A supermarket chain wants a rolling shopping basket with a carry handle and a pull handle.
It is for shoppers who buy too much for one arm and too little for a trolley.

1. It holds at least 30 litres and 12 kg of groceries.
2. A shopper carries it full in one hand or tows it on its wheels. People will also lift it full up a step by either handle, and drag it over kerbs and door thresholds every day.
3. With both handles stowed it parks in the bays under the existing tills. Each bay is 420 mm high, 500 mm wide and 400 mm deep.
4. In use, the pull grip stands at least 750 mm above the floor with the basket upright. It stays up by itself and goes down with a push of no more than 40 N. Drawing it out must not lift an empty basket.
5. When let go on a level floor, the basket stands by itself and stays where it is, even empty with the pull handle up.
6. Towed at a tilt of up to 40 degrees, only its wheels touch the floor.
7. Empty, it weighs no more than 2 kg.
8. Empty baskets nest. A stack of ten is no taller than 1.25 m, and shoppers will drop them in either way round.
9. Floors are wet and gritty. Dirt from the wheels of a stacked basket must not stay where the next shopper's food lies.
10. We need 150,000 a year, at a works cost of no more than €9 each.
11. The maker is a plastics moulder with a small metal shop. Its largest press takes one tub-sized cavity, and assembly is by hand, without glue or welding.

## Design

**What the basket has to bear**

The brief asks for 12 kg, but shoppers overfill, so I design for 15 kg: 150 N, plus 17 N for the basket itself. That gives three load cases: 167 N hanging from the carry handle, 167 N lifted by the pull grip, and a jerk at a kerb. For the jerk I take 50 N square to the fully raised grip. Merely tilting the full basket takes 167 × 72 / 827 = 15 N, with the axle 72 mm behind the middle and the grip 827 mm above the axle.

**A tub that drops into the next one**

The till bay allows 420 mm of height. I make the basket 465 x 353 x 404 mm, which gives about 33 litres. The short sides lean 5 degrees, the front and rear 9.

Ribs under the rim stop the nesting before the walls wedge. Their feet are at 314 mm and land on the rim below at 404, so the pitch is 90 mm and ten baskets stand 404 + 9 × 90 = 1,214 mm high. On each short side two of these ribs lie 12 mm either side of the middle, where the rim is at full height whichever way the lower basket faces.

**Two handles that vanish into the rim**

A fixed arch for carrying would bar the next basket from the mouth. I choose a bail that folds forward onto a ledge outside the mouth. It pivots over the middle of the load, and its top lies 4 mm below the rim. Its weight keeps it down, and the rim's shoulders stop it at 93.5 degrees.

The bail is PP, 24 mm high and 22 deep in front, cored from below. As a simple beam it sees 167 × 430 / 4 = 18,000 N·mm. Its two walls, 16 mm apart, 24 high and 2.5 thick at the thinnest, then carry about 19 MPa. With a PP that yields at 22 MPa that leaves only 1.2 in hand, so they must be thickened.

The pull grip must rise from under 420 mm to 750. Could one sliding stage do it? In a basket of the full 420 mm, the grip's recess takes about 25 mm and the legs must end some 30 mm above the floor, which leaves 371 mm along the lean. The stroke needs 336 of that. The other 35 mm can't hold two guides, a stop and a detent, so I use two stages. A steel bow slides in two rectangular tubes, and the tubes slide on the rear wall. Each stage travels 229 mm, and the grip's top reaches 854 mm.

The tubes decide the rear wall. Upright tubes would never clear the basket below. At a lean of 10.5 degrees one pitch frees 90 × sin 10.5° = 16.4 mm, against 11 for the tube, 0.3 for play and 4 for the wall. At the wall's own 9 degrees it would free only 14.1.

**Metal where the kerb pulls**

The bow's legs fit inside tubes with a 9 mm bore, so they are 8 mm thick. At the kerb each leg sees 25 N on a lever of 245 mm. With a wall of 1.5 mm that gives 6,100 / 42.6 = 143 MPa. Aluminium 6063-T6 yields at about 170, too close for daily kerbs; S355 steel has 2.5 in hand. A solid rod would lower the stress by only 15% and add about 115 g at the top of a basket that has to stand empty with its handle up.

The tubes, 17 x 11 x 1, see about 70 MPa both at the sleeve's mouth and at the upper detent hole. In a single pull aluminium has 2.4 in hand there, and it saves about 170 g against steel. Its fatigue at the hole's edge must still be worked out.

**Holding it up without a button**

Each stage has a sprung acetal arm on either side, with a wedge that drops into a hole at both ends of travel. The wedge is shallow on the side that meets the hole when the handle is drawn up, and steep on the other. I estimate 25 N to push a stage back and 9 N to draw it out. That can be too much: pulled straight up at the rear, an empty basket with its weight in the middle lifts at 17 × 83 / 240 = 6 N. The drawing-out ramps must be shallower. At the tube's foot a slider carries the lower wedge, and its shoe runs along a slit in the rear wall. The shoe snaps in through a keyhole, so it needs no fastener.

**Wheels, feet and dirt**

Four wheels would let a parked basket roll off. I put two feet in front and two 40 mm wheels behind. The wheels stand as far back as the corners of a nested basket allow.

A through axle would be about 315 mm of steel in the dirt. Two short axles, each in its own moulded housing, weigh about 40 g less together. With the whole 167 N on one wheel, the axle sees 167 × 10.25 / 20.7 = 83 MPa at the housing. The cost aim rules out separate bearings, so the PP hub runs straight on the steel, and a TPE tyre bonds to PP without glue.

A sloping hood covers each wheel, and low walls fence it off from the goods. Grit from the basket above slides off the hood and out through a hole in the floor. A second pair of holes in front serves baskets stacked the other way round.

**One big moulding, small simple ones**

The press takes one tub at a time. At a minute each, 150,000 tubs need 2,500 hours, so one mould will do. Since that mould is paid for anyway, I put the rails, sleeves, stops, axle housings, feet and nesting ribs into it. The tub is PP with a 2.5 mm wall, gated in the middle of the floor. Melt runs about 630 mm to the skirt, some 250 wall thicknesses, so I don't go thinner. The core leaves upward, and side slides form the wall slots, pivot holes and axle bores.

The notch for the pull grip takes the handle's leverage, so its wall is 4 mm and ribs tie it to the skirt.

The rear wall is 4 mm along the rails too. At 2.5 mm I estimate 23 MPa at the rails' ends under 50 N, less than 1.5 in hand, and a rail that tears out at a kerb can make the shopper fall. At 4 mm the bending stress drops to 23 × (2.5 / 4)² = 9 MPa, which leaves 2.4 in hand with any PP that yields at 22 MPa or more. The price is about 57 g, and a pitch of 90 mm where 80 would do for the thinner wall.

The bow is bent, drilled and painted black, and the grip is moulded over it. The tubes are sawn from an extruded section, drilled and painted too. Bushes, end plugs and sliders are moulded in acetal, which slides well and springs back. The axles are cold headed. I buy only the 3 x 14 spring pins (ISO 8752) and the E-clips (DIN 6799, size 5).

**Putting it together**

1. Snap the sliders through their keyholes and run them down to the lower stops.
2. Thread the bushes onto the bow, then push on and pin the end plugs.
3. Slide the tubes over the plugs until the bushes snap in. The tube then shuts in the pin.
4. Feed the tubes down through the sleeves until they snap onto the sliders.
5. Hold each wheel under its hood, push the axle through and clip it.
6. Spring the carry handle's arms apart and snap in its pivots.

**Check against the brief**

1. Capacity: 30 litres not shown. About 33 fit level with the rim's top, but only about 30 below the front edge at 376 mm, which must rise unless an exact volume clears it. Designed for 15 kg.
2. Carrying, lifting and kerbs: to be tested. In a single pull the metal has 2.4 or more in hand, and so has the 4 mm rear wall along the rails, at about 9 MPa. That figure rests on an estimate, so the kerb test must load the rails' ends, where a tear can make the shopper fall. The bow's legs take a set at about 120 N. The carry handle needs its thicker walls first.
3. Till bay: met, 404 of 420 mm high, 465 of 500 wide and 353 of 400 deep.
4. Pull handle: height met, 854 mm for 750. The push and its staying up are to be tested; I expect up to 34 N to push a stage down over the tolerances. Drawing it out can lift an empty basket until the ramps are changed.
5. Standing: to be tested. On the level it should stand without rolling off, but empty with the handle up I expect it to tip back on a slope of 6 degrees. A full one tips forward at 16 N on the raised grip.
6. Tilt: met, with about 9 mm under the lowest point even at 45 degrees.
7. Mass: not shown. The 1.75 kg is a budget; the pieces must be added up against 2 kg.
8. Nesting: height met, 1,214 of 1,250 mm for ten at a pitch of 90 mm. Whether moulded tubs drop in freely, either way round, is to be tested: the gap at the tubes is only about 1 mm, so the wall's lean must be held in moulding.
9. Dirt: to be tested.
10. Cost: not costed; that must be done against the €9 before release. The all-in-one tub, bearing-free wheels, snap joints, and tubes, bushes and plugs that fit either side serve it.
11. Maker: met for press and assembly, with one tub cavity and no glue or welding. Cold heading, plating and painting may have to go out.

Two more points stay open. PP hubs wear faster than acetal would, but come off with the clip; their life on wet grit is to be tested. The floor is made for shopping, not for a child standing on it; I have to ask the chain whether it must bear one.

design.py (build123d, millimetres) builds the pieces and their assembly, and ends with product, the parts list, where each made piece names the folder of its shop programs. Its other words: bodies: what moves as one, the first standing still; joins: how the copies of a body hold; joints: a tree, each at 0 in the pose drawn; after: joints that move first; holds_by: the pair that keeps a setting, or hand, or load; stops: copies that meet at the end of a range; followers: pushed along until they touch; rolls: how it runs on the floor; order: each copy with the way it comes from, and how far; show: about six seconds of the product at work; along: threaded on before the wire is fixed; limbs: a latch, tab or flap that bends as part of its piece; carries: the load of its use; yearly: how many are made in a year; spec: the ratings, loads, sizes and flows of such a product.

FILE: design.py
"""Rolling shopping basket, 33 litres, with a folding carry handle and a two-stage pull handle."""

from functools import cache
from math import acos, atan2, cos, degrees, hypot, radians, sin, tan

from build123d import *


LENGTH, WIDTH, HEIGHT = 465, 353, 404
WALL, RIB, DRAFT, FINE_DRAFT, PLAY = 2.5, 2, 1, 0.6, 0.3

# Tub: bowed walls and round corners
TUB_X, TUB_Y, TUB_REAR, TUB_R = 210, 154, 162, 48  # at the top: the sides, front and rear from the middle, and the corner
SIDE_TAPER, LEAN = 5, 9  # of the short sides; of front and rear
SIDE_R, FACE_R = 390, 1600  # radii of their bows
FLOOR_Z, FLOOR_R = 26, 22

# Rim: stepped down in front for the carry handle, notched behind for the pull handle
SIDE_BOW, FACE_BOW = 17, 5.5  # half angles of its bows
RIM_R, RIM_EDGE, SKIRT_Z, LEDGE_Z = 68, 3.5, 357, 376
SHOULDER_Y, LIP_X, LIP_STEP, LIP_START, LIP_END = 12.5, 217.5, 3, 17, 125
NOTCH_X, NOTCH_Z, NOTCH_SPLAY, NOTCH_R, NOTCH_EDGE = 105, 379, 14, 6, 2.5
NOTCH_WALL, TIE_X = 4, (71, 93, 118)  # the pull handle's leverage goes through the notch: a thicker wall, and ribs to the skirt
SIDE_GUSSET_Z, SIDE_GUSSET_FOOT, SIDE_GUSSET_TOP, SIDE_GUSSET_R, GUSSET_T = 314, 211, 227, 70, 3.2  # their feet set the stack's pitch of 90
SIDE_GUSSETS, GUSSET_PITCH = 4, 24  # one behind the other
FRONT_GUSSET_X, FRONT_GUSSET_Z, FRONT_GUSSET_FOOT, FRONT_GUSSET_TOP = 143, 336, 143, 156

# Slots: each row's foot and height; for each wall and row, their places in pitches from the middle
SLOT_W, SLOT_PITCH = 9.5, 16.7
ROWS, REAR_RISE = [(269, 55), (191, 53), (115, 52), (67, 23)], 4  # the rear wall's stand a little higher
FRONT_SLOTS = [(-7, -6, -5, 5, 6, 7), range(-7, 8), range(-7, 8), range(-7, 8, 2)]
REAR_SLOTS = [(), range(-2, 3), range(-2, 3), (-1, 1)]
SIDE_SLOTS = [(-5, 5), range(-4, 5), range(-4, 5), range(-3, 4, 2)]
FLOOR_SLOTS, FLOOR_ROWS, FLOOR_SLOT_W = [(27, 32), (94, 68)], 7, 8  # middle and length

# Underside
BASE_X, BASE_Y, BASE_R, BASE_Z = 143, 83, 16, 16
FOOT_X, FOOT_Y, FOOT_SLOPE, FOOT_R = 113, 42, 16, 10
DIRT_X, DIRT_Y, DIRT_R, DIRT_EDGE, DIRT_Z = 148, 36, 6, 5, 36
FLOOR_RIB_X, FOOT_RIB_X, FOOT_RIB, FOOT_RIB_H = (7, 51), 132, 1.6, 20
GATE_PAD_D, GATE_PAD_H, DIMPLE_D = 8, 2, 6  # where the sprue is drilled off

# Wheels
WHEEL_D, WHEEL_W, TYRE_W, TYRE_CROWN, TYRE_EDGE = 40, 20, 12, 0.5, 1.5
WHEEL_Y = 72  # as far back as the corners of the basket below allow, whichever way that faces
HUB_D, HUB_BOSS_D, HUB_RIBS, HUB_RIB, HUB_RIDGE = 34, 11, 6, 1.5, 1
AXLE_BORE, END_FLOAT, HEAD_D, HEAD_H, HEAD_EDGE = 6.1, 0.25, 11, 2, 0.4  # the bore of hub and housing
AXLE_D, AXLE_TIP = 5.95, 2.5
CLIP_BORE, CLIP_D, CLIP_T, CLIP_GAP, CLIP_GROOVE, CLIP_ROOM = 5, 11, 0.7, 4.1, 0.75, 7  # DIN 6799 5 and its groove
HOUSING_X, HOUSING_D, HOUSING_L, HOUSING_END = 135.5, 14, 28, 4
FENCE_Z, HOOD_X, HOOD_Z, HOOD_SLOPE = 60, 156, 43, 12  # the hood's outer edge, from below
AXLE_Z, AXLE_L = WHEEL_D / 2, WHEEL_W + HOUSING_L + 3 * END_FLOAT  # from the head to the groove
WHEEL_X, ARCH_X = HOUSING_X + END_FLOAT + WHEEL_W / 2, HOUSING_X - 1
HOOD = Plane(Location((HOOD_X, 0, HOOD_Z), (0, HOOD_SLOPE, 0)))

# Carry handle: a band with a groove between two beads
BAR_H, BAR_GAP, BAR_EDGE, BEAD, GROOVE = 24, 0.8, 2, 3.5, 2.2
FLUTES, FLUTE_PITCH, FLUTE_R, FLUTE_DEPTH = 8, 16.7, 6, 0.7  # the grip in its middle
BAR_WALL, BAR_SKIN, BAR_RIB, BAR_RIBS, BAR_RIB_SLANT = 3.2, 2.5, 1.5, 32, 45
PIVOT_D, PIVOT_WEB, CHEEK_X, FINGER_W, FINGER_T, FINGER_SLIT = 16, 2, 228, 6.6, 2.4, 1.2
BARB, BARB_L, BARB_LAND = 1.7, 4, 0.8
PIVOT_Z, PIVOT_TIP = LEDGE_Z + BAR_H / 2, LIP_X - WALL - 3 * PLAY - BARB_L

# Pull handle: its pieces stand in a leaning frame, whose origin lies between the tops of the stowed tubes
# It leans so far that one pitch of the stack frees 16.4, for 15.3 of tube, play and wall
LEG_X, LEG_Y, LEG_LEAN, TUBE_PROUD = 82, 153.5, 10.5, 1
REAR = Location((0, LEG_Y, NOTCH_Z), (-LEG_LEAN, 0, 0))
BOW_D, BEND_R, BOW_TOP = 8, 16, 18
GRIP_L, GRIP_D, GRIP_END_D = 98, 14, 11.5
FLANGE_W, FLANGE_D, FLANGE_H, FLANGE_EDGE = 20, 14, 2.5, 0.8
BOW_WALL = 1.5  # the bow is hollow, so that the empty basket stands with it raised
GRIP_KEY_X, GRIP_KEY_D, GRIP_KEY_DEPTH = 40, 1.6, 0.2  # dimples where the bar is least bent; their depth is to the drill's shoulder
TUBE_W, TUBE_D, TUBE_R, TUBE_WALL, TUBE_L = 17, 11, 1.3, 1, 327
SNUG, SLIDING, LEAD_IN, ENTRY = 0.15, 0.2, 0.5, 0.8  # play a side, and chamfers
PRONG, PRONG_TIP, BUTTON_D, BUTTON_H, BUTTON_RAMP, HOLE_D = 2.4, 1.3, 4.8, 1, 20, 5.3  # snaps
ARM_W, ARM_L, ARM_T, PLUG_TIP, SLIDER_TIP = 10, 20, 2.1, 4.5, 5  # detent arms, and their ends beyond the pips' middles
PIP_W, PIP_CREST, PIP_RAMP, PIP_CATCH = 3, 1.8, 18, 50  # their pips: about 9 N draw a stage out, 25 N push it back
PIP_KNEE, PIP_SEAT = 0.8, 35  # the ramp starts steeper, where the arm is still little bent
PLUG_BITE, SLIDER_BITE, DETENT_D, WINDOW_W, WINDOW_L = 1.2, 2.1, 6.5, 5, 9.5  # how deep they enter, and their holes; a slider gives way by its play before its arm bends
BUSH_BODY, BUSH_L, BUSH_BUTTON, JAW_GAP = 10, 24, 21, 5  # bush and plug hold a leg between two jaws
SOCKET_L, SOCKET_FLOOR, PLUG_POST = 29, 2, 28
PIN_D, PIN_L, PIN_WALL, PIN_Z, PIN_SEAT = 3, 14, 0.6, 10, 3.2
SLIDER_PLATE, SKID_L, SPIGOT_L, SPIGOT_T, SLIDER_PRONG_W, SLIDER_BUTTON = 4, 24, 17, 3.2, 6, 12
SHOE_L, SHOE_WING, SHOE_T, SHOE_OFFSET, SHOE_BARB, SHOE_RAMP = 16, 2, 1.2, 0.6, 0.35, 20
BORE_W, BORE_D = TUBE_W - 2 * TUBE_WALL, TUBE_D - 2 * TUBE_WALL
LEG_END = SPIGOT_L + PLUG_POST - TUBE_L
STROKE = -BUSH_L - SOCKET_L - LEG_END  # of each stage
DETENTS = (0, STROKE)  # stowed and raised
PLUG_PIP, SLIDER_PIP = -SOCKET_FLOOR - ARM_L, -SLIDER_PLATE - ARM_L
TUBE_HOLES = ((SLIDER_BUTTON - TUBE_L, HOLE_D), *((LEG_END + PLUG_PIP + up, DETENT_D) for up in DETENTS))

# Channels and rails in the rear wall
TRACK = -TUBE_D / 2 - PLAY  # the face that the tubes run along
CHANNEL_X, CHANNEL_SPLAY = (68, 98), (50, 24)
FLANK_T = 3.8  # the outer flank stiffens the rail
RAIL_WALL = 4  # the rear wall along the rails, which the pull handle bends at a kerb
RAIL_X, RAIL_W, KEYHOLE_W, KEYHOLE_L, KEYHOLE_UP = 93, 3, 7.5, 18, 3
GUARD_X, GUARD_H, GUARD_DRAFT = (71, 100.5), 1.5, 8
SLEEVE_L, MOUTH, SHUT_OFF = 40, 1.5, 5
BORE_PARTING = Plane(REAR * Pos(LEG_X, TRACK, -TUBE_PROUD - MOUTH) * Rot(X=LEG_LEAN + SHUT_OFF))
TRACK_RIB_H, TRACK_RIB_L, RIB_TAPER = 9.5, 360, 3.5
STOP_GAP, STOP_SLANT = 2.5, LEG_LEAN + DRAFT  # the upper stop, beyond the rail's round end

FAR = 300  # beyond the basket
SIDES = (-1, 1)
UP, DOWN = (Align.CENTER, Align.CENTER, Align.MIN), (Align.CENTER, Align.CENTER, Align.MAX)
STANDING = (Align.CENTER, Align.MIN)


def slope(angle):
    return tan(radians(angle))


def on_rear(x, y, z):
    """A point of the rear wall's frame, in the basket's."""
    return (REAR * Pos(x, y, z)).position


def plan(x, y, r):
    """The basket's plan, by half length, half width and corner radius: four bows and four corners."""
    a, b = slope(SIDE_BOW / 2), slope(FACE_BOW / 2)
    cx = (x - r - a * (y - r)) / (1 - a * b)
    corner = [Vector(cx, y - r - b * cx) + Vector(r, 0).rotate(Axis.Z, angle) for angle in (SIDE_BOW, 45, 90 - FACE_BOW)]
    half = [Vector(x, 0), *corner, Vector(0, y), *(Vector(-p.X, p.Y) for p in corner[::-1])]
    points = half + [-p for p in half] + half[:2]
    with BuildSketch(mode=Mode.PRIVATE) as sketch:
        with BuildLine():
            for k in range(1, 16, 2):
                ThreePointArc(*points[k : k + 3])
        make_face()
    return sketch.sketch


def rim_plan(inset):
    return plan(LENGTH / 2 - inset, WIDTH / 2 - inset, RIM_R - inset)


def lip_plan(grow):
    return plan(LIP_X + grow, TUB_Y + grow, TUB_R + WALL + grow)


def profile(plane, points, grow=0, radius=0):
    """A polygon on a plane; radius rounds its lowest corners."""
    with BuildSketch(plane, mode=Mode.PRIVATE) as sketch:
        Polygon(*points, align=None)
        if radius:
            fillet(sketch.vertices().group_by(Axis.Y)[0], radius)
        offset(amount=grow, kind=Kind.INTERSECTION)
    return sketch.sketch


@cache
def tub(inset):
    """The solid tub with its two channels; inset by a wall, the room inside it."""
    (x0, x1), (a0, a1), deep, y = CHANNEL_X, CHANNEL_SPLAY, 2 * TUBE_D, TRACK - inset * (RAIL_WALL / WALL - 1)
    x1, side = x1 + inset * (FLANK_T / WALL - 1), (TUB_X, SIDE_R, SIDE_TAPER)
    with BuildPart() as part:
        with Locations((0, 0, FLOOR_Z + inset)):
            Box(2 * FAR, 2 * FAR, HEIGHT - FLOOR_Z + 5, align=UP)
        for turn, (half, radius, taper) in zip((0, 90, 180, 270), (side, (TUB_REAR, FACE_R, LEAN), side, (TUB_Y, FACE_R, LEAN))):
            with BuildSketch(Plane.XY.rotated((0, 0, turn))):
                with Locations(Location((half - radius - HEIGHT * slope(taper), 0), 180)):
                    Circle(radius - inset)
            extrude(amount=LENGTH, dir=Vector(slope(taper), 0, 1).rotate(Axis.Z, turn), mode=Mode.INTERSECT)
        fillet(part.edges().filter_by(lambda e: e.bounding_box().size.Z > FAR), TUB_R - inset)
        fillet(part.edges().group_by(Axis.Z)[0], FLOOR_R - inset)
        with BuildSketch(Plane(REAR)) as channel:
            Polygon((x0, y), (x1, y), (x1 + deep * slope(a1), y + deep), (x0 - deep * slope(a0), y + deep), align=None)
            fillet(channel.vertices().group_by(Axis.Y)[0], LEAD_IN)
            offset(amount=inset)
            mirror(about=Plane.YZ)
        extrude(amount=HEIGHT, both=True, mode=Mode.SUBTRACT)
    return part.part


@cache
def rim(inset):
    """The solid rim with its ledge, lips and notch; inset by a wall, the hollow under it."""
    top = HEIGHT + 10
    rise = top - LEDGE_Z
    ramp = [(-FAR, LEDGE_Z - 1), (-LIP_END, LEDGE_Z - 1), (-LIP_START, HEIGHT - LIP_STEP), (LIP_STEP - LIP_START, top), (-FAR, top)]
    step = [(-FAR, LEDGE_Z), (SHOULDER_Y, LEDGE_Z), (SHOULDER_Y + rise * slope(DRAFT), top), (-FAR, top)]
    notch = [(-NOTCH_X, 0), (NOTCH_X, 0), (NOTCH_X + rise * slope(NOTCH_SPLAY), rise), (-NOTCH_X - rise * slope(NOTCH_SPLAY), rise)]
    with BuildPart() as lip:
        with BuildSketch(Plane.XY.offset(LEDGE_Z - 2 * WALL)):
            add(lip_plan(-inset))
        extrude(amount=HEIGHT - inset - LEDGE_Z + 2 * WALL, taper=FINE_DRAFT)
        extrude(profile(Plane.YZ, ramp, inset), amount=FAR, both=True, mode=Mode.SUBTRACT)
    with BuildPart() as part:
        for z in (SKIRT_Z, HEIGHT):
            with BuildSketch(Plane.XY.offset(z - inset)):
                draw_in = inset + (z - SKIRT_Z) * slope(DRAFT)
                add(plan(LENGTH / 2 - draw_in, WIDTH / 2 - draw_in, RIM_R - inset))
        loft(ruled=True)
        fillet(part.edges().group_by(Axis.Z)[-1], RIM_EDGE - inset)
        extrude(profile(Plane.YZ, step, inset), amount=FAR, both=True, mode=Mode.SUBTRACT)
        add(lip.part)
        extrude(profile(Plane(REAR * Pos(Z=-TUBE_PROUD) * Rot(X=90)), notch, inset * NOTCH_WALL / WALL, NOTCH_R), amount=rise, both=True, mode=Mode.SUBTRACT)
        if not inset:
            fillet(part.edges(Select.LAST).filter_by(GeomType.LINE).filter_by(Axis.Z, reverse=True).group_by(Axis.Z)[-1], NOTCH_EDGE)
    return part.part


def slots(places):
    """The upright slots of one wall; those of the top row end round."""
    with BuildSketch(mode=Mode.PRIVATE) as sketch:
        for row, ((z, h), columns) in enumerate(zip(ROWS, places)):
            if columns:
                with Locations(*[(k * SLOT_PITCH, z) for k in columns]):
                    Rectangle(SLOT_W, h if row else h / 2, align=STANDING)
                    if not row:
                        RectangleRounded(SLOT_W, h, SLOT_W / 2 - 0.25, align=STANDING)
    return sketch.sketch


@cache
def openings():
    """All that pierces the tub: slots, rails with their keyholes, detent windows and dirt holes."""
    rail_foot, rail_top = (on_rear(0, TRACK - RAIL_WALL / 2, z - TUBE_L).Z for z in (-SHOE_L - RAIL_W / 2, STROKE + RAIL_W / 2))
    with BuildPart() as dirt:
        with BuildSketch(Plane.XY.offset(BASE_Z)):
            with Locations((DIRT_X + BASE_Y / 2, -DIRT_Y - BASE_Y / 2)):
                RectangleRounded(BASE_Y, BASE_Y, DIRT_R)
        extrude(amount=DIRT_Z - BASE_Z, taper=DRAFT)
        fillet(dirt.edges().group_by(Axis.Z)[-1], DIRT_EDGE)
        with BuildSketch(Plane.XY.offset(BASE_Z)):  # the rear pair goes on under the hoods, for the wheels
            with Locations((ARCH_X, DIRT_Y)):
                Rectangle(BASE_Y, BASE_Y, align=Align.MIN)
        extrude(amount=FENCE_Z, taper=DRAFT)
        split(bisect_by=HOOD, keep=Keep.BOTTOM)
        mirror(about=Plane.YZ)
    with BuildPart() as part:
        for turn, start, places in ((0, WHEEL_Y, FRONT_SLOTS), (90, BASE_X, SIDE_SLOTS), (270, BASE_X, SIDE_SLOTS)):
            with BuildSketch(Plane.XZ.rotated((0, 0, turn)).offset(start)):
                add(slots(places))
        with BuildSketch(Plane.XZ.rotated((0, 0, 180)).offset(WHEEL_Y)):
            with Locations((RAIL_X, (rail_foot + rail_top) / 2)):
                SlotOverall(rail_top - rail_foot, RAIL_W, rotation=90)
            with Locations((RAIL_X - RAIL_W / 2, on_rear(0, TRACK, KEYHOLE_UP - TUBE_L).Z)):
                Polygon((0, -KEYHOLE_W), (KEYHOLE_W, 0), (KEYHOLE_W, KEYHOLE_L), (0, KEYHOLE_L + KEYHOLE_W), align=None)  # its sloping ends lead the shoe past
            with Locations(*[(LEG_X, on_rear(0, TRACK, SLIDER_PIP - TUBE_L + up).Z) for up in DETENTS]):
                RectangleRounded(WINDOW_W, WINDOW_L, ENTRY)
            mirror(about=Plane.YZ)
            with Locations((0, REAR_RISE)):
                add(slots(REAR_SLOTS))
        extrude(amount=BASE_Y)
        with BuildSketch(Plane.XY.offset(FLOOR_Z - 1)):
            for x, length in FLOOR_SLOTS:
                with GridLocations(2 * x, SLOT_PITCH, 2, FLOOR_ROWS):
                    SlotOverall(length, FLOOR_SLOT_W)
        extrude(amount=WALL + 2)
        add(dirt.part)
    return part.part


def base():
    """The rib round the underside with its two feet, the floor's cross ribs and gate pad, and the axle housings."""
    with BuildPart() as part:
        with BuildSketch(Plane.XY.offset(FLOOR_Z + WALL)):
            add(plan(BASE_X, BASE_Y, BASE_R))
        extrude(amount=-FLOOR_Z - WALL, taper=FINE_DRAFT)
        with BuildSketch():
            add(plan(BASE_X - WALL, BASE_Y - WALL, BASE_R - WALL))
        extrude(amount=FLOOR_Z + WALL, taper=FINE_DRAFT, mode=Mode.SUBTRACT)
        for plane, a, b in ((Plane.XZ, -FOOT_X, FOOT_X), (Plane.YZ, -FOOT_Y, FAR)):
            with BuildSketch(plane) as arch:
                Polygon((a - FOOT_R, -1), (b + FOOT_R, -1), (b + FOOT_R, 0), (b, 0), (b - FOOT_SLOPE, BASE_Z), (a + FOOT_SLOPE, BASE_Z), (a, 0), (a - FOOT_R, 0), align=None)
                fillet([v for v in arch.vertices() if a - 1 < v.X < b + 1], FOOT_R)
            extrude(amount=FAR, both=True, mode=Mode.SUBTRACT)
        with BuildSketch(Plane.XY.offset(FLOOR_Z + 1)):
            with Locations(*[(s * x, 0) for s in SIDES for x in FLOOR_RIB_X]):
                Rectangle(RIB, 2 * BASE_Y - WALL - 1)
        extrude(amount=BASE_Z - FLOOR_Z, taper=DRAFT)
        with Locations((0, 0, FLOOR_Z - GATE_PAD_H)):
            Cylinder(GATE_PAD_D / 2, GATE_PAD_H + 1, align=UP)
            Cone(DIMPLE_D / 2, 0, DIMPLE_D / 2 / slope(118 / 2), align=UP, mode=Mode.SUBTRACT)
        with BuildSketch():  # the rib leaves room for the housings and their clips
            with Locations((HOUSING_X - HOUSING_L - CLIP_ROOM, WHEEL_Y - CLIP_D / 2)):
                Rectangle(BASE_Y, BASE_Y, align=Align.MIN)
            with Locations((ARCH_X, DIRT_Y)):
                Rectangle(BASE_Y, BASE_Y, align=Align.MIN)
            mirror(about=Plane.YZ)
        extrude(amount=DIRT_Z, taper=DRAFT, mode=Mode.SUBTRACT)
        with BuildSketch(Plane.YZ.offset(HOUSING_X)):
            with Locations((WHEEL_Y, AXLE_Z)):
                Circle(HOUSING_D / 2)
                Trapezoid(HOUSING_D + 1.5, HOOD_Z + 2 * WALL - AXLE_Z, 90 - DRAFT, rotation=180, align=(Align.CENTER, Align.MAX))
        mirror(extrude(amount=-HOUSING_L), Plane.YZ)
        with BuildSketch(Plane.XY.offset(FLOOR_Z)):  # each is cored out between the two end walls that bear the axle
            with Locations(*[(s * (HOUSING_X - HOUSING_L / 2), WHEEL_Y) for s in SIDES]):
                Rectangle(HOUSING_L - 2 * HOUSING_END, HOUSING_D - 2 * WALL)
        extrude(amount=-FLOOR_Z, taper=-FINE_DRAFT, mode=Mode.SUBTRACT)
    return part.part


@cache
def gussets():
    """Ribs under the rim, on each short side and in front. Those at the sides stop the nesting: the two beside each pivot land on the rim below whichever way it faces."""
    top, root, skirt = HEIGHT, TUB_X - 20, LENGTH / 2 - WALL + PLAY
    with BuildSketch(Plane.XZ) as side:
        with BuildLine():
            edge = RadiusArc((SIDE_GUSSET_TOP, SKIRT_Z), (SIDE_GUSSET_FOOT, SIDE_GUSSET_Z), SIDE_GUSSET_R)
            Polyline(edge @ 1, (root, SIDE_GUSSET_Z), (root, top), (skirt, top), (skirt, SKIRT_Z), edge @ 0)
        make_face()
    front = profile(Plane.YZ, [(20 - TUB_Y, top), (-FRONT_GUSSET_TOP - 1, top), (-FRONT_GUSSET_TOP, SKIRT_Z), (-FRONT_GUSSET_FOOT, FRONT_GUSSET_Z), (20 - TUB_Y, FRONT_GUSSET_Z)])
    with BuildPart() as part:
        for outline, places in ((side.sketch, [Pos(TUB_X, (k - (SIDE_GUSSETS - 1) / 2) * GUSSET_PITCH) for k in range(SIDE_GUSSETS)]), (front, [Pos(FRONT_GUSSET_X, -TUB_Y) * Rot(Z=90)])):
            with BuildPart():
                with BuildSketch(Plane.XY.offset(top)):
                    with Locations(*places):
                        Rectangle(BASE_Y, GUSSET_T)
                extrude(amount=SIDE_GUSSET_Z - HEIGHT - 1, taper=FINE_DRAFT)
                extrude(outline, amount=FAR, both=True, mode=Mode.INTERSECT)
        mirror(about=Plane.YZ)
    return part.part


def sleeves():
    """A sleeve for each tube under the notch's floor. Its side walls run on down the track as ribs; the outer one breaks off at the rail, and stops the slider at both ends."""
    root, top, foot = TRACK - 1, STROKE - TUBE_L + STOP_GAP, -TUBE_L - SKID_L
    apart, width = 2 * (RAIL_X - LEG_X), RAIL_W + 2 * slope(RIB_TAPER)
    path = [(root - 1, foot), (TUBE_D, foot), *((y, top + (y - TRACK) * slope(STOP_SLANT)) for y in (TUBE_D, root - 1))]
    with BuildPart() as part:
        with BuildSketch(Plane(REAR * Pos(LEG_X, root, -SLEEVE_L))):
            with GridLocations(apart, 0, 2, 1):
                Trapezoid(width, TRACK_RIB_H + 1, 90 - RIB_TAPER, align=STANDING)
        extrude(amount=SLEEVE_L - TRACK_RIB_L)
        extrude(profile(Plane(REAR * Plane.YZ.offset(LEG_X).location), path), amount=TUBE_W, mode=Mode.SUBTRACT)
        with BuildSketch(Plane(REAR * Pos(LEG_X, root, -TUBE_PROUD - 1))):
            Trapezoid(apart + width, WALL - TRACK - root, 90 - RIB_TAPER, align=STANDING)
        extrude(amount=-SLEEVE_L)
        mirror(about=Plane.YZ)
    return part.part

def sleeve_bore():
    """Parallel to its tube, with a bevelled mouth. The mould parts on a slant through it, and its sides are drafted from there."""
    w, flare = TUBE_W / 2 + PLAY, TUBE_D * slope(FINE_DRAFT) / slope(SHUT_OFF)
    with BuildPart() as part:
        with BuildSketch(BORE_PARTING):
            Polygon((-w - flare, -TUBE_D), (w + flare, -TUBE_D), (w, 0), (w + flare, TUBE_D), (-w - flare, TUBE_D), (-w, 0), align=None)
        extrude(amount=2 * SLEEVE_L, both=True)
        with Locations(REAR * Pos(LEG_X, 0, 0)):
            Box(2 * TUBE_W, -2 * TRACK, SLEEVE_L + 2 * WALL, align=DOWN, mode=Mode.INTERSECT)
        with BuildSketch(Plane(REAR * Pos(LEG_X, 0, -TUBE_PROUD - MOUTH))):
            Rectangle(2 * w, -2 * TRACK)
        extrude(amount=2 * MOUTH, taper=-30)
    return part.part

def bores():
    """The pivot holes in the lips, and the axles' bores."""
    with BuildPart() as part:
        with Locations(Location((LIP_X + 1, 0, PIVOT_Z), (0, 90, 0))):
            Cylinder(PIVOT_D / 2 + PLAY / 2, 2 * WALL, align=DOWN)
        with Locations(Location((HOUSING_X, WHEEL_Y, AXLE_Z), (0, 90, 0))):
            Cylinder(AXLE_BORE / 2, HOUSING_L, align=DOWN)
        mirror(about=Plane.YZ)
    return part.part


@cache
def room():
    """The inside of the basket, shaped round the ribs that stand in it."""
    with BuildPart() as ribs:
        with BuildSketch(Plane.XY.offset(FLOOR_Z)):  # a hood over each wheel sheds the dirt from the basket above into the hole beside it
            with Locations((ARCH_X - 1, DIRT_Y - 1)):
                Rectangle(HOOD_X - ARCH_X + 1, BASE_Y, align=Align.MIN)
        extrude(amount=FENCE_Z, taper=DRAFT)
        split(bisect_by=HOOD.offset(WALL), keep=Keep.BOTTOM)
        with BuildSketch(Plane.XY.offset(FLOOR_Z)):  # an L-shaped wall fences both off
            with Locations((ARCH_X - WALL, DIRT_Y - WALL)):
                Rectangle(WALL + LEAD_IN, BASE_Y, align=Align.MIN)
                Rectangle(BASE_Y, WALL + LEAD_IN, align=Align.MIN)
        extrude(amount=FENCE_Z - FLOOR_Z, taper=FINE_DRAFT)
        with BuildSketch(Plane.XY.offset(FLOOR_Z)):  # a rib leads each foot's load into the front wall
            with Locations((FOOT_RIB_X, -FOOT_Y)):
                Rectangle(FOOT_RIB, BASE_Y, align=(Align.CENTER, Align.MAX))
        extrude(amount=FOOT_RIB_H, taper=FINE_DRAFT)
        with BuildSketch(Plane(REAR * Pos(0, TRACK - RAIL_WALL + 1, 0))):  # guards keep the goods off the shoes; the tubes of the basket above lie between them
            with Locations(*[(x, 0) for x in GUARD_X]):
                Trapezoid(RIB, GUARD_H + 1, 90 - GUARD_DRAFT, rotation=180, align=STANDING)
        extrude(amount=-HEIGHT)
        mirror(about=Plane.YZ)
    with BuildPart() as part:
        add(tub(WALL))
        add(ribs.part, mode=Mode.SUBTRACT)
    return part.part


def make_basket():
    with BuildPart() as hollow:
        add(rim(WALL))
        add([tub(0), gussets()], mode=Mode.SUBTRACT)
        with BuildSketch(Plane.XY.offset(HEIGHT)):  # ribs tie the sleeves and the notch's corners to the skirt
            with Locations(*[(s * x, TUB_Y) for s in SIDES for x in TIE_X]):
                Rectangle(WALL, BASE_Y)
        extrude(amount=SKIRT_Z - HEIGHT - 2 * WALL, taper=FINE_DRAFT, mode=Mode.SUBTRACT)
    with BuildPart() as part:
        add([tub(0), gussets()])
        split(bisect_by=Plane.XY.offset(LEDGE_Z - 1), keep=Keep.BOTTOM)
        add(rim(0))
        add([hollow.part, openings()], mode=Mode.SUBTRACT)
        add([base(), sleeves()])
        add([room(), bores(), sleeve_bore(), sleeve_bore().mirror(Plane.YZ)], mode=Mode.SUBTRACT)
    return part.part


def pivot_cores():
    """The room into which a pivot's two fingers give, above and below its web."""
    high = (PIVOT_D - PIVOT_WEB) / 2 - PLAY - FINGER_T
    with BuildPart(mode=Mode.PRIVATE) as part:
        with BuildSketch(Plane.YZ.offset(PIVOT_TIP)):
            with GridLocations(0, PIVOT_WEB + high, 1, 2):
                Rectangle(FINGER_W + 2 * FINGER_SLIT, high)
        extrude(amount=BAR_H, taper=-FINE_DRAFT)
    return part.part


def pivot():
    """A split pin that grows from the arm's outer cheek. Two stiff lands, tied by a web, bear the load; two fingers between them stand clear of the hole, and snap their barbs behind the lip."""
    r, neck, back = PIVOT_D / 2, PIVOT_TIP + BARB_L, LENGTH / 2 - GROOVE + LEAD_IN
    with BuildPart(mode=Mode.PRIVATE) as part:
        with BuildSketch():
            Polygon((back, 0), (back, r), (PIVOT_TIP + 2 * LEAD_IN, r), (PIVOT_TIP, r - LEAD_IN), (PIVOT_TIP, 0), align=None)
        revolve(axis=Axis.X)
        with Locations(*[(0, 0, s * r) for s in SIDES]):
            Box(2 * CHEEK_X + 2, FINGER_W + 2 * FINGER_SLIT, r, mode=Mode.SUBTRACT)
        with BuildPart():
            with BuildSketch():
                Polygon((back, 0), (back, r - PLAY), (neck, r - PLAY), (neck, r + BARB), (neck - BARB_LAND, r + BARB), (PIVOT_TIP, r - LEAD_IN), (PIVOT_TIP, 0), align=None)
            revolve(axis=Axis.X)
            Box(LENGTH, FINGER_W, BAR_H, mode=Mode.INTERSECT)
    return part.part


def make_carry_handle():
    """About its pivots, lying as when folded: a beaded band that follows the rim."""
    x, h = LENGTH / 2, BAR_H / 2
    with BuildSketch(Plane.XZ) as half:
        with BuildLine():
            groove = Spline((x - GROOVE, 0), (x, h - BEAD), tangents=[(0, 1), (0, 1)])
            bead = Spline(groove @ 1, (x - BEAD, h), tangents=[(0, 1), (-1, 0)], tangent_scalars=[1.15, 1.15])
            Polyline(bead @ 1, (x - 30, h), (x - 30, 0), groove @ 0)
        make_face()
    with BuildSketch(Plane.XZ) as section:
        add(half.sketch_local)
        mirror(about=Plane.XZ)
    path, spine, behind = (Wire(split(line, Plane.XZ).edges().filter_by(GeomType.CIRCLE)) for line in (rim_plan(0), rim_plan(h), lip_plan(BAR_GAP + FLUTE_DEPTH - FLUTE_R)))
    flutes = [behind @ (0.5 + (k - (FLUTES - 1) / 2) * FLUTE_PITCH / behind.length) for k in range(FLUTES)]
    with BuildPart() as part:
        sweep(section.sketch, path, is_frenet=True)
        mirror(revolve(half.sketch, -Axis.X, 180), Plane.YZ)
        for z in (-h - 1, 0, h + 1):
            with BuildSketch(Plane.XY.offset(z)):
                add(lip_plan(BAR_GAP + abs(z) * slope(DRAFT)))
        loft(ruled=True, mode=Mode.SUBTRACT)
        fillet(part.edges(Select.LAST).filter_by(lambda e: abs(e.center().Z) > h / 2 and e.length > h), BAR_EDGE)
        with Locations(*[Location(at, (turn, 0, 0)) for at in flutes for turn in (0, 180)]):
            Cone(FLUTE_R, FLUTE_R + h * slope(DRAFT), h, align=UP, mode=Mode.SUBTRACT)
        with Locations(*[Location((at.X, at.Y, s * (h + FLUTE_R - FLUTE_DEPTH)), (90, 0, 0)) for at in flutes for s in SIDES]):
            Cylinder(FLUTE_R, 2 * BAR_H, align=UP, mode=Mode.SUBTRACT)
        with BuildSketch(Plane.XY.offset(-h)):  # pockets from below, with zigzag ribs against twisting
            add(rim_plan(GROOVE + BAR_SKIN))
            add(lip_plan(BAR_GAP + BAR_WALL), mode=Mode.SUBTRACT)
            split(bisect_by=Plane.XZ.offset(PIVOT_D / 2 + LEAD_IN))
            places = [(k + 1.5) / (BAR_RIBS + 2) for k in range(BAR_RIBS)]
            with Locations(*[Location(spine @ t, spine.tangent_angle_at(t) + (-1) ** k * BAR_RIB_SLANT) for k, t in enumerate(places)]):
                Rectangle(1.5 * BAR_H, BAR_RIB, mode=Mode.SUBTRACT)
        extrude(amount=BAR_H - BAR_SKIN, taper=FINE_DRAFT, mode=Mode.SUBTRACT)
        with BuildSketch():  # each arm ends in a cheek, which leaves the pivot's fingers long
            with Locations((0, -FINGER_W / 2 - FINGER_SLIT)):
                Rectangle(2 * CHEEK_X, BAR_H, align=STANDING)
        extrude(amount=h, both=True, taper=-DRAFT, mode=Mode.SUBTRACT)
        with PolarLocations(0, 2):
            add(pivot())
            add(pivot_cores(), mode=Mode.SUBTRACT)
    return part.part


def make_pull_bow():
    """Bent steel tube, in the rear wall's frame."""
    with BuildPart() as part:
        with BuildLine() as path:
            FilletPolyline((-LEG_X, 0, LEG_END), (-LEG_X, 0, BOW_TOP), (LEG_X, 0, BOW_TOP), (LEG_X, 0, LEG_END), radius=BEND_R)
        with BuildSketch(Plane((-LEG_X, 0, LEG_END))):
            Circle(BOW_D / 2)
            Circle(BOW_D / 2 - BOW_WALL, mode=Mode.SUBTRACT)
        sweep(path=path.line)
        chamfer(part.edges().group_by(Axis.Z)[0].group_by(SortBy.RADIUS)[-1], LEAD_IN)
        with Locations(Location((0, 0, LEG_END + PIN_Z), (0, 90, 0))):  # for the pins
            Cylinder(PIN_D / 2, FAR, mode=Mode.SUBTRACT)
        with Locations(*[Location((x * GRIP_KEY_X, y * (BOW_D / 2 - GRIP_KEY_DEPTH), BOW_TOP), (y * 90, 0, 0)) for x in SIDES for y in SIDES]):  # dimples that key the grip
            Cylinder(GRIP_KEY_D / 2, BOW_WALL, align=DOWN, mode=Mode.SUBTRACT)
            Cone(GRIP_KEY_D / 2, 0, GRIP_KEY_D / 2 / slope(118 / 2), align=UP, mode=Mode.SUBTRACT)
    return part.part


def make_grip():
    """A barrel, moulded over the bow and into its four dimples."""
    bore = BOW_D / 2 - 1
    with BuildPart() as part:
        with BuildSketch() as section:
            with BuildLine():
                crown = ThreePointArc((-GRIP_L / 2, GRIP_END_D / 2), (0, GRIP_D / 2), (GRIP_L / 2, GRIP_END_D / 2))
                Polyline(crown @ 1, (GRIP_L / 2, bore), (-GRIP_L / 2, bore), crown @ 0)
            make_face()
            fillet(section.vertices().group_by(Axis.Y)[-1], LEAD_IN)
        revolve(axis=Axis.X)
        add(Pos(Z=-BOW_TOP) * make_pull_bow(), mode=Mode.SUBTRACT)
    return part.part


def make_tube():
    """From its top end down; drilled through both walls, so that it fits either side."""
    with BuildPart() as part:
        with BuildSketch():
            RectangleRounded(TUBE_W, TUBE_D, TUBE_R)
            RectangleRounded(BORE_W, BORE_D, TUBE_R - TUBE_WALL, mode=Mode.SUBTRACT)
        extrude(amount=-TUBE_L)
        for z, d in TUBE_HOLES:
            with Locations(Location((0, 0, z), (90, 0, 0))):
                Cylinder(d / 2, 2 * TUBE_D, mode=Mode.SUBTRACT)
        with Locations(Location((0, 0, -BUSH_BUTTON), (0, 90, 0))):
            Cylinder(HOLE_D / 2, 2 * TUBE_W, mode=Mode.SUBTRACT)
    return part.part


def button():
    """A snap button, rooted in a prong's face at z = 0 and ramped toward +y."""
    with BuildPart(mode=Mode.PRIVATE) as part:
        with BuildSketch(Plane.XY.offset(-PRONG / 2)):
            Circle(BUTTON_D / 2)
        extrude(amount=BUTTON_H + PRONG / 2)
        split(bisect_by=Plane(Location((0, 0, BUTTON_H), (-BUTTON_RAMP, 0, 0))), keep=Keep.BOTTOM)
    return part.part


def pip(bite):
    """A detent's wedge: a seat and a shallow ramp above, steep below. The rim of its hole lies at y = 0."""
    seat, up, down, root = 1 / slope(PIP_SEAT), 1 / slope(PIP_RAMP), 1 / slope(PIP_CATCH), 0.7
    half = (PIP_KNEE * seat + (bite - PIP_KNEE) * up + PIP_CREST + bite * down) / 2
    with BuildPart(mode=Mode.PRIVATE) as part:
        with BuildSketch(Plane.YZ):
            Polygon((-root, -half - root * down), (bite, bite * down - half), (bite, bite * down - half + PIP_CREST), (PIP_KNEE, half - PIP_KNEE * seat), (-root, half + root * seat), align=None)
        extrude(amount=PIP_W / 2, both=True)
    return part.part


def make_bush():
    """Guides a leg at the top of its tube; its prongs taper to clear the leg as they snap in, and their tips stop the end plug."""
    w, d, r = BORE_W / 2 - SNUG, BORE_D / 2 - SNUG, BOW_D / 2 + SLIDING
    with BuildPart() as part:
        with BuildSketch(Plane.XZ):
            Rectangle(FLANGE_W, FLANGE_H, align=STANDING)
        extrude(amount=FLANGE_D / 2, both=True, taper=FINE_DRAFT)
        fillet(part.edges().filter_by(lambda e: e.center().Z > 1), FLANGE_EDGE)
        with BuildSketch(Plane.XZ):
            Polygon((JAW_GAP / 2, 1), (JAW_GAP / 2, -BUSH_BODY), (w - PRONG, -BUSH_BODY), (w - PRONG_TIP, -BUSH_L), (w - LEAD_IN, -BUSH_L), (w, PRONG_TIP - BUSH_L), (w, 1), align=None)
            mirror(about=Plane.YZ)
        extrude(amount=d, both=True, taper=FINE_DRAFT)
        with Locations(*[Plane((s * w, 0, -BUSH_BUTTON), (0, -s, 0), (s, 0, 0)) for s in SIDES]):
            add(button())
        with Locations((0, 0, -BUSH_BODY)):
            Cone(r, r + BUSH_L * slope(FINE_DRAFT), BUSH_L, align=UP, mode=Mode.SUBTRACT)
    return part.part


def socket():
    """The room between an end plug's jaws."""
    with BuildPart(mode=Mode.PRIVATE) as part:
        with BuildSketch():
            Circle(BOW_D / 2 + 0.05)
            Rectangle(JAW_GAP, TUBE_D)
        extrude(amount=2 * SOCKET_L, taper=-FINE_DRAFT)
    return part.part


def make_end_plug():
    """Two jaws for the leg's end, with a stop post and a detent arm below them."""
    w, d = BORE_W / 2 - SLIDING, BORE_D / 2 - SLIDING
    with BuildPart() as part:
        with BuildSketch(Plane.YZ):
            Polygon((-d, SOCKET_L), (-d, -PLUG_POST), (WALL - d, -PLUG_POST), (WALL - d, -SOCKET_FLOOR), (d, -SOCKET_FLOOR), (d, SOCKET_L), align=None)
        extrude(amount=w, both=True, taper=FINE_DRAFT)
        chamfer(part.edges().filter_by(lambda e: e.center().Z < 1 - PLUG_POST and abs(e.center().X) > 1), LEAD_IN)
        with BuildSketch(Plane.YZ):
            with Locations((d, 0)):
                Rectangle(ARM_T, PLUG_TIP - PLUG_PIP, align=Align.MAX)
        extrude(amount=ARM_W / 2, both=True, taper=FINE_DRAFT)
        with Locations((0, BORE_D / 2, PLUG_PIP)):
            add(pip(PLUG_BITE))
        add(socket(), mode=Mode.SUBTRACT)
        with Locations(Location((0, 0, PIN_Z), (0, 90, 0))):
            Cylinder(PIN_SEAT / 2, TUBE_W, mode=Mode.SUBTRACT)
    return part.part


def make_slider_right():
    """Under the tube's foot: two skids for the track, a shoe for the rail and a detent arm. Above: two stiff spigots, with two snap prongs between them."""
    w, d, rail, face = BORE_W / 2 - SNUG, BORE_D / 2 - SNUG, RAIL_X - LEG_X, TUBE_D / 2
    with BuildPart() as part:
        with BuildSketch():  # the web meets the stop ribs with both ends
            with Locations((rail, 0)):
                Rectangle(RAIL_W - PLAY, TUBE_D)
        extrude(amount=SPIGOT_L, taper=FINE_DRAFT)
        split(bisect_by=Plane(Location((0, TRACK, STOP_GAP), (STOP_SLANT, 0, 0))), keep=Keep.BOTTOM)
        with BuildSketch():
            with Locations((rail, 0)):
                Rectangle(RAIL_W - PLAY, TUBE_D)
            with Locations((rail, -face)):
                Rectangle(RAIL_W + 2 * SHOE_WING, WALL, align=STANDING)
            with Locations((-TUBE_W / 2, face)):
                Rectangle(rail + TUBE_W / 2, WALL, align=(Align.MIN, Align.MAX))
                Rectangle(RIB, TUBE_D, align=(Align.MIN, Align.MAX))
        extrude(amount=-SKID_L, taper=FINE_DRAFT)
        with BuildSketch():
            with Locations((rail, 0)):
                Rectangle(RAIL_W - PLAY, face + RAIL_WALL + 2 * PLAY + SHOE_T / 2, align=(Align.CENTER, Align.MAX))
            with Locations((rail + SHOE_OFFSET, TRACK - RAIL_WALL - PLAY)):  # wider than the keyhole: it snaps through and stays
                Trapezoid(KEYHOLE_W + 2 * SHOE_BARB, SHOE_T, 90 - SHOE_RAMP, rotation=180, align=STANDING)
        extrude(amount=-SHOE_L, taper=FINE_DRAFT)
        with BuildSketch():
            with Locations((rail, 0)):
                Rectangle(rail + TUBE_W / 2, TUBE_D, align=(Align.MAX, Align.CENTER))
        extrude(amount=-SLIDER_PLATE, taper=FINE_DRAFT)
        with BuildSketch():
            with Locations((0, -face)):
                Rectangle(ARM_W, ARM_T, align=STANDING)
        extrude(amount=SLIDER_PIP - SLIDER_TIP, taper=FINE_DRAFT)
        with Locations(Location((0, TRACK, SLIDER_PIP), 180)):
            add(pip(SLIDER_BITE))
        with BuildSketch():
            with GridLocations(2 * w - SPIGOT_T, 0, 2, 1):
                Rectangle(SPIGOT_T, 2 * d)
        extrude(amount=SPIGOT_L, taper=FINE_DRAFT)
        chamfer(part.edges().group_by(Axis.Z)[-1].filter_by(lambda e: abs(e.center().X) > w - 0.75 * SPIGOT_T), ENTRY)
        with BuildSketch():
            with GridLocations(0, 2 * d - PRONG, 1, 2):
                Rectangle(SLIDER_PRONG_W, PRONG)
        extrude(amount=SPIGOT_L - 2 * ENTRY, taper=FINE_DRAFT)
        with Locations(*[Plane((0, s * d, SLIDER_BUTTON), (-s, 0, 0), (0, s, 0)) for s in SIDES]):
            add(button())
    return part.part


def make_slider_left():
    return mirror(make_slider_right(), Plane.YZ)


def make_wheel_hub():
    """A long boss, web, ribs and rim, with a ridge that keys the tyre. Its bore is drafted one way only, so that it lies on the axle from end to end."""
    bore, boss, r, half = AXLE_BORE / 2, HUB_BOSS_D / 2, HUB_D / 2, TYRE_W / 2
    lean = half * slope(DRAFT)
    with BuildPart() as part:
        with BuildSketch(Plane.XZ):
            Polygon((0, 0), (r + HUB_RIDGE, 0), (r + HUB_RIDGE, HUB_RIDGE), (r, HUB_RIDGE), (r - lean, half), (r - WALL + lean, half), (r - WALL, WALL / 2),
                    (boss + 2 * lean, WALL / 2), (boss, WHEEL_W / 2), (0, WHEEL_W / 2), align=None)
        revolve()
        with BuildSketch():
            with PolarLocations((boss + r - WALL) / 2, HUB_RIBS):
                Rectangle(r - boss, HUB_RIB)
        extrude(amount=half - 1, taper=DRAFT)
        mirror(about=Plane.XY)
        Cone(bore + WHEEL_W * slope(FINE_DRAFT), bore, WHEEL_W, mode=Mode.SUBTRACT)
    return part.part


def make_tyre():
    """A crowned tread, moulded over the hub."""
    r, half = WHEEL_D / 2, TYRE_W / 2
    with BuildPart() as part:
        with BuildSketch(Plane.XZ) as section:
            with BuildLine():
                crown = ThreePointArc((r - TYRE_CROWN, -half), (r, 0), (r - TYRE_CROWN, half))
                Polyline(crown @ 1, (HUB_D / 2 - 1, half), (HUB_D / 2 - 1, -half), crown @ 0)
            make_face()
            fillet(section.vertices().group_by(Axis.X)[-1], TYRE_EDGE)
        revolve()
        add(make_wheel_hub(), mode=Mode.SUBTRACT)
    return part.part


def make_axle():
    """A headed pin through hub and housing, grooved for its clip."""
    with BuildPart() as part:
        Cylinder(HEAD_D / 2, HEAD_H, align=UP)
        fillet(part.edges().filter_by(GeomType.CIRCLE), HEAD_EDGE)
        Cylinder(AXLE_D / 2, AXLE_L + CLIP_GROOVE + AXLE_TIP, align=DOWN)
        chamfer(part.edges().group_by(Axis.Z)[0], LEAD_IN)
        with BuildSketch(Plane.XY.offset(-AXLE_L)):
            Circle(AXLE_D)
            Circle(CLIP_BORE / 2, mode=Mode.SUBTRACT)
        extrude(amount=-CLIP_GROOVE, mode=Mode.SUBTRACT)
    return part.part


def make_e_clip():  # DIN 6799 5
    with BuildPart() as part:
        with BuildSketch():
            Circle(CLIP_D / 2)
            Circle(CLIP_BORE / 2, mode=Mode.SUBTRACT)
            Rectangle(CLIP_D, CLIP_GAP, align=(Align.MIN, Align.CENTER), mode=Mode.SUBTRACT)
        extrude(amount=CLIP_T)
    return part.part


def make_spring_pin():  # ISO 8752 as fitted
    with BuildPart() as part:
        Cylinder(PIN_D / 2, PIN_L)
        Cylinder(PIN_D / 2 - PIN_WALL, PIN_L, mode=Mode.SUBTRACT)
        Box(PIN_D, PLAY, PIN_L, align=(Align.MIN, Align.CENTER, Align.CENTER), mode=Mode.SUBTRACT)
    return part.part

if __name__ == "__main__":
    tube, bush, plug, pin = make_tube(), make_bush(), make_end_plug(), make_spring_pin()
    hub, tyre, axle, clip = make_wheel_hub(), make_tyre(), make_axle(), make_e_clip()
    legs = [REAR * Pos(X=s * LEG_X) for s in SIDES]
    wheels = [Plane((s * WHEEL_X, WHEEL_Y, AXLE_Z), (0, 0, 1), (s, 0, 0)).location for s in SIDES]
    assembly = Compound(children=[
        Location() * make_basket(),  # Basket-1
        Pos(Z=PIVOT_Z) * make_carry_handle(),  # Carry handle-1
        REAR * make_pull_bow(),  # Pull bow-1
        REAR * Pos(Z=BOW_TOP) * make_grip(),  # Grip-1
        *[leg * tube for leg in legs],  # Tube
        *[leg * bush for leg in legs],  # Bush
        *[leg * Pos(Z=LEG_END) * plug for leg in legs],  # End plug
        *[leg * Pos(Z=LEG_END + PIN_Z) * Rot(Y=90) * pin for leg in legs],  # Spring pin
        legs[0] * Pos(Z=-TUBE_L) * make_slider_left(),  # Slider left-1
        legs[1] * Pos(Z=-TUBE_L) * make_slider_right(),  # Slider right-1
        *[wheel * hub for wheel in wheels],  # Wheel hub
        *[wheel * tyre for wheel in wheels],  # Tyre
        *[wheel * Pos(Z=WHEEL_W / 2 + END_FLOAT) * axle for wheel in wheels],  # Axle
        *[wheel * Pos(Z=WHEEL_W / 2 + END_FLOAT - AXLE_L - CLIP_GROOVE) * clip for wheel in wheels],  # E-clip
    ])

# The carry handle swings until its arms meet the shoulders' top edges
SHOULDER = (SHOULDER_Y + (HEIGHT - LEDGE_Z) * slope(DRAFT), HEIGHT - PIVOT_Z)
SWING = round(90 + degrees(acos(BAR_H / 2 / hypot(*SHOULDER)) - atan2(SHOULDER[1], SHOULDER[0])), 1)
ALONG = Vector(0, sin(radians(LEG_LEAN)), cos(radians(LEG_LEAN)))  # up the tracks
BACK = Vector(0, ALONG.Z, -ALONG.Y)  # square off them
HANDS = ((1, -1, "left"), (2, 1, "right"))  # copy number, sign of x, name
RATED, OWN = 150, 17  # newtons of shopping, and of the basket itself
BLACK = "#2b2b2e plastic"


def both(name):
    return [f"{name}-1", f"{name}-2"]

def detent(name, copy, x, y, z, pip_z, tip, way, bend):
    """An arm that bends at its root as its pip leaves a hole."""
    w, t = ARM_W / 2 + 0.5, ARM_T / 2 + SLIDER_BITE + 0.5
    box = [[-w, y - t, pip_z - tip - 0.5], [w, y + t, pip_z + ARM_L - 0.2]]
    return {"name": name, "of": copy, "box": box, "at": on_rear(x, y, z + pip_z + ARM_L), "axis": [way, 0, 0], "range": [0, bend]}


product = {
    "name": "Rolling shopping basket, 34 litres",
    "yearly": 150000,
    "pieces": {
        "Basket": {"folder": "basket", "material": "PP", "finish": BLACK},  # an impact copolymer, as is the handle
        "Carry handle": {"folder": "carry_handle", "material": "PP", "finish": "#f06806 plastic"},
        "Pull bow": {"folder": "pull_bow", "material": "structural steel S355", "finish": "black paint"},
        "Grip": {"folder": "grip", "material": "TPE", "finish": BLACK},
        "Tube": {"folder": "tube", "material": "aluminium 6063-T6", "finish": "black paint"},
        "Bush": {"folder": "bush", "material": "acetal (POM)", "finish": BLACK},
        "End plug": {"folder": "end_plug", "material": "acetal (POM)", "finish": BLACK},
        "Slider left": {"folder": "slider_left", "material": "acetal (POM)", "finish": BLACK},
        "Slider right": {"folder": "slider_right", "material": "acetal (POM)", "finish": BLACK},
        "Wheel hub": {"folder": "wheel_hub", "material": "PP", "finish": BLACK},
        "Tyre": {"folder": "tyre", "material": "TPE", "finish": "dark grey plastic"},  # a TPE-S, which bonds to the PP hub
        "Axle": {"folder": "axle", "material": "cold-heading steel C10C", "finish": "zinc steel"},
        "Spring pin": {"bought": "spring pin ISO 8752 3x14", "material": "spring steel", "finish": "blackened steel", "grams": 0.5},
        "E-clip": {"bought": "DIN6799 5"},
    },
    "bodies": {
        "basket": ["Basket-1", *both("Axle"), *both("E-clip")],
        "carry handle": ["Carry handle-1"],
        "bow": ["Pull bow-1", "Grip-1", *both("End plug"), *both("Spring pin")],
        **{f"{hand} tube": [f"Tube-{k}", f"Bush-{k}", f"Slider {hand}-1"] for k, s, hand in HANDS},
        **{f"{hand} wheel": [f"Wheel hub-{k}", f"Tyre-{k}"] for k, s, hand in HANDS},
    },
    "joins": [
        ["Carry handle-1", "Basket-1", "snap"],  # it then turns, captive
        ["Grip-1", "Pull bow-1", "overmould"],
        *[join for k, s, hand in HANDS for join in (
            [f"Spring pin-{k}", "Pull bow-1", "press"],  # its ends carry the end plug
            [f"Bush-{k}", f"Tube-{k}", "snap"],
            [f"Slider {hand}-1", f"Tube-{k}", "snap"],
            [f"Slider {hand}-1", "Basket-1", "snap"],  # through the keyhole; it then slides, captive
            [f"Tyre-{k}", f"Wheel hub-{k}", "overmould"],
            [f"E-clip-{k}", f"Axle-{k}", "snap"],
        )],
    ],
    "joints": [
        {"name": "carry", "type": "hinge", "on": "basket", "moves": "carry handle", "at": [0, 0, PIVOT_Z], "axis": [-1, 0, 0], "range": [0, SWING], "holds_by": "hand"},
        {"name": "right tube", "type": "slide", "on": "basket", "moves": "right tube", "at": on_rear(LEG_X, 0, 0), "axis": ALONG, "range": [0, STROKE], "holds_by": ["right slider detent", "Basket-1"]},
        {"name": "left tube", "type": "slide", "on": "basket", "moves": "left tube", "at": on_rear(-LEG_X, 0, 0), "axis": ALONG, "range": [0, STROKE], "holds_by": ["left slider detent", "Basket-1"], "after": {"right tube": STROKE}},
        {"name": "bow", "type": "slide", "on": "right tube", "moves": "bow", "at": on_rear(LEG_X, 0, 0), "axis": ALONG, "range": [0, STROKE], "holds_by": ["right plug detent", "Tube-2"]},
        *[{"name": f"{hand} wheel", "type": "hinge", "on": "basket", "moves": f"{hand} wheel", "at": [s * WHEEL_X, WHEEL_Y, AXLE_Z], "axis": [1, 0, 0]} for k, s, hand in HANDS],
    ],
    "stops": [
        *[{"joint": "carry", "at": angle, "between": ["Carry handle-1", "Basket-1"]} for angle in (0, SWING)],
        *[{"joint": f"{hand} tube", "at": up, "between": [f"Slider {hand}-1", "Basket-1"]} for k, s, hand in HANDS for up in DETENTS],
        {"joint": "bow", "at": 0, "between": ["End plug-2", "Slider right-1"]},
        {"joint": "bow", "at": STROKE, "between": ["End plug-2", "Bush-2"]},
    ],
    "limbs": [
        *[detent(f"{hand} plug detent", f"End plug-{k}", s * LEG_X, (BORE_D - ARM_T) / 2 - SLIDING, LEG_END, PLUG_PIP, PLUG_TIP, -1, 5.2) for k, s, hand in HANDS],
        *[detent(f"{hand} slider detent", f"Slider {hand}-1", s * LEG_X, (ARM_T - TUBE_D) / 2, -TUBE_L, SLIDER_PIP, SLIDER_TIP, 1, 6.6) for k, s, hand in HANDS],
    ],
    "followers": [
        *[{"joint": f"{hand} plug detent", "between": [f"{hand} plug detent", f"Tube-{k}"], "toward": -1} for k, s, hand in HANDS],
        *[{"joint": f"{hand} slider detent", "between": [f"{hand} slider detent", "Basket-1"], "toward": -1} for k, s, hand in HANDS],
    ],
    "rolls": {"along": [0, 1, 0], "wheels": [[f"{hand} wheel", f"Tyre-{k}"] for k, s, hand in HANDS]},  # it is towed tilted back, with its feet clear
    "order": [
        {"put": ["Basket-1"]},
        *[{"put": [f"Slider {hand}-1"], "path": [ALONG * (SHOE_L + KEYHOLE_UP + 1), [s * ((KEYHOLE_W - RAIL_W) / 2 - SHOE_OFFSET), 0, 0], BACK * 60]} for k, s, hand in HANDS],
        {"group": "pull handle", "steps": [
            {"put": ["Pull bow-1"]},
            {"put": ["Grip-1"], "from": ALONG, "travel": 20},  # it is moulded in place
            {"put": both("Bush"), "from": -ALONG, "travel": TUBE_L},
            {"put": both("End plug"), "from": -ALONG, "travel": 40},
            *[{"put": [f"Spring pin-{k}"], "from": [s, 0, 0], "travel": 20} for k, s, hand in HANDS],
            {"put": both("Tube"), "from": -ALONG, "travel": TUBE_L + 10},
        ]},
        {"put": ["@pull handle"], "from": ALONG, "travel": TUBE_L + 40},  # the lower stop ribs back the sliders as the tubes snap on
        *[step for k, s, hand in HANDS for step in (
            {"group": f"{hand} wheel", "steps": [{"put": [f"Wheel hub-{k}"]}, {"put": [f"Tyre-{k}"], "from": [s, 0, 0], "travel": 20}]},  # the tyre is moulded in place
            {"put": [f"@{hand} wheel"], "from": [s, 0, 0], "travel": 60},
            {"put": [f"Axle-{k}"], "from": [s, 0, 0], "travel": AXLE_L + 20},
            {"put": [f"E-clip-{k}"], "from": [0, 0, -1], "travel": 30},
        )],
        {"put": ["Carry handle-1"], "path": [[0, -100, 0], [0, 0, 50]]},  # its arms are sprung apart and each pivot is pushed in along its axis
    ],
    "show": [
        {"move": {"carry": 90}, "seconds": 1},
        {"move": {"carry": 0}, "seconds": 1},
        {"move": {"bow": STROKE}, "seconds": 1},
        {"move": {"left tube": STROKE, "right tube": STROKE}, "seconds": 1},
        {"move": {"roll": 300}, "seconds": 2},
    ],
    "carries": [{"on": ["Basket-1"], "newtons": RATED, "at": [0, 0, FLOOR_Z + WALL]}],  # it is spread over the floor
    "spec": {
        "size": [LENGTH, WIDTH, HEIGHT],
        "grams": 1750,
        "loads": [
            {"on": "Carry handle-1", "newtons": RATED + OWN, "way": [0, -1, 0], "at": [0, -TUB_Y - BAR_GAP, PIVOT_Z]},  # the full basket on the upright handle, given along the folded arms
            {"on": "Grip-1", "newtons": 50, "way": BACK, "at": on_rear(0, 0, BOW_TOP + 2 * STROKE)},  # towing it over a kerb, with both stages drawn out
            {"on": "Grip-1", "newtons": RATED + OWN, "way": ALONG, "at": on_rear(0, 0, BOW_TOP)},  # lifting it up a step, on the upper stops
        ],
    },
}
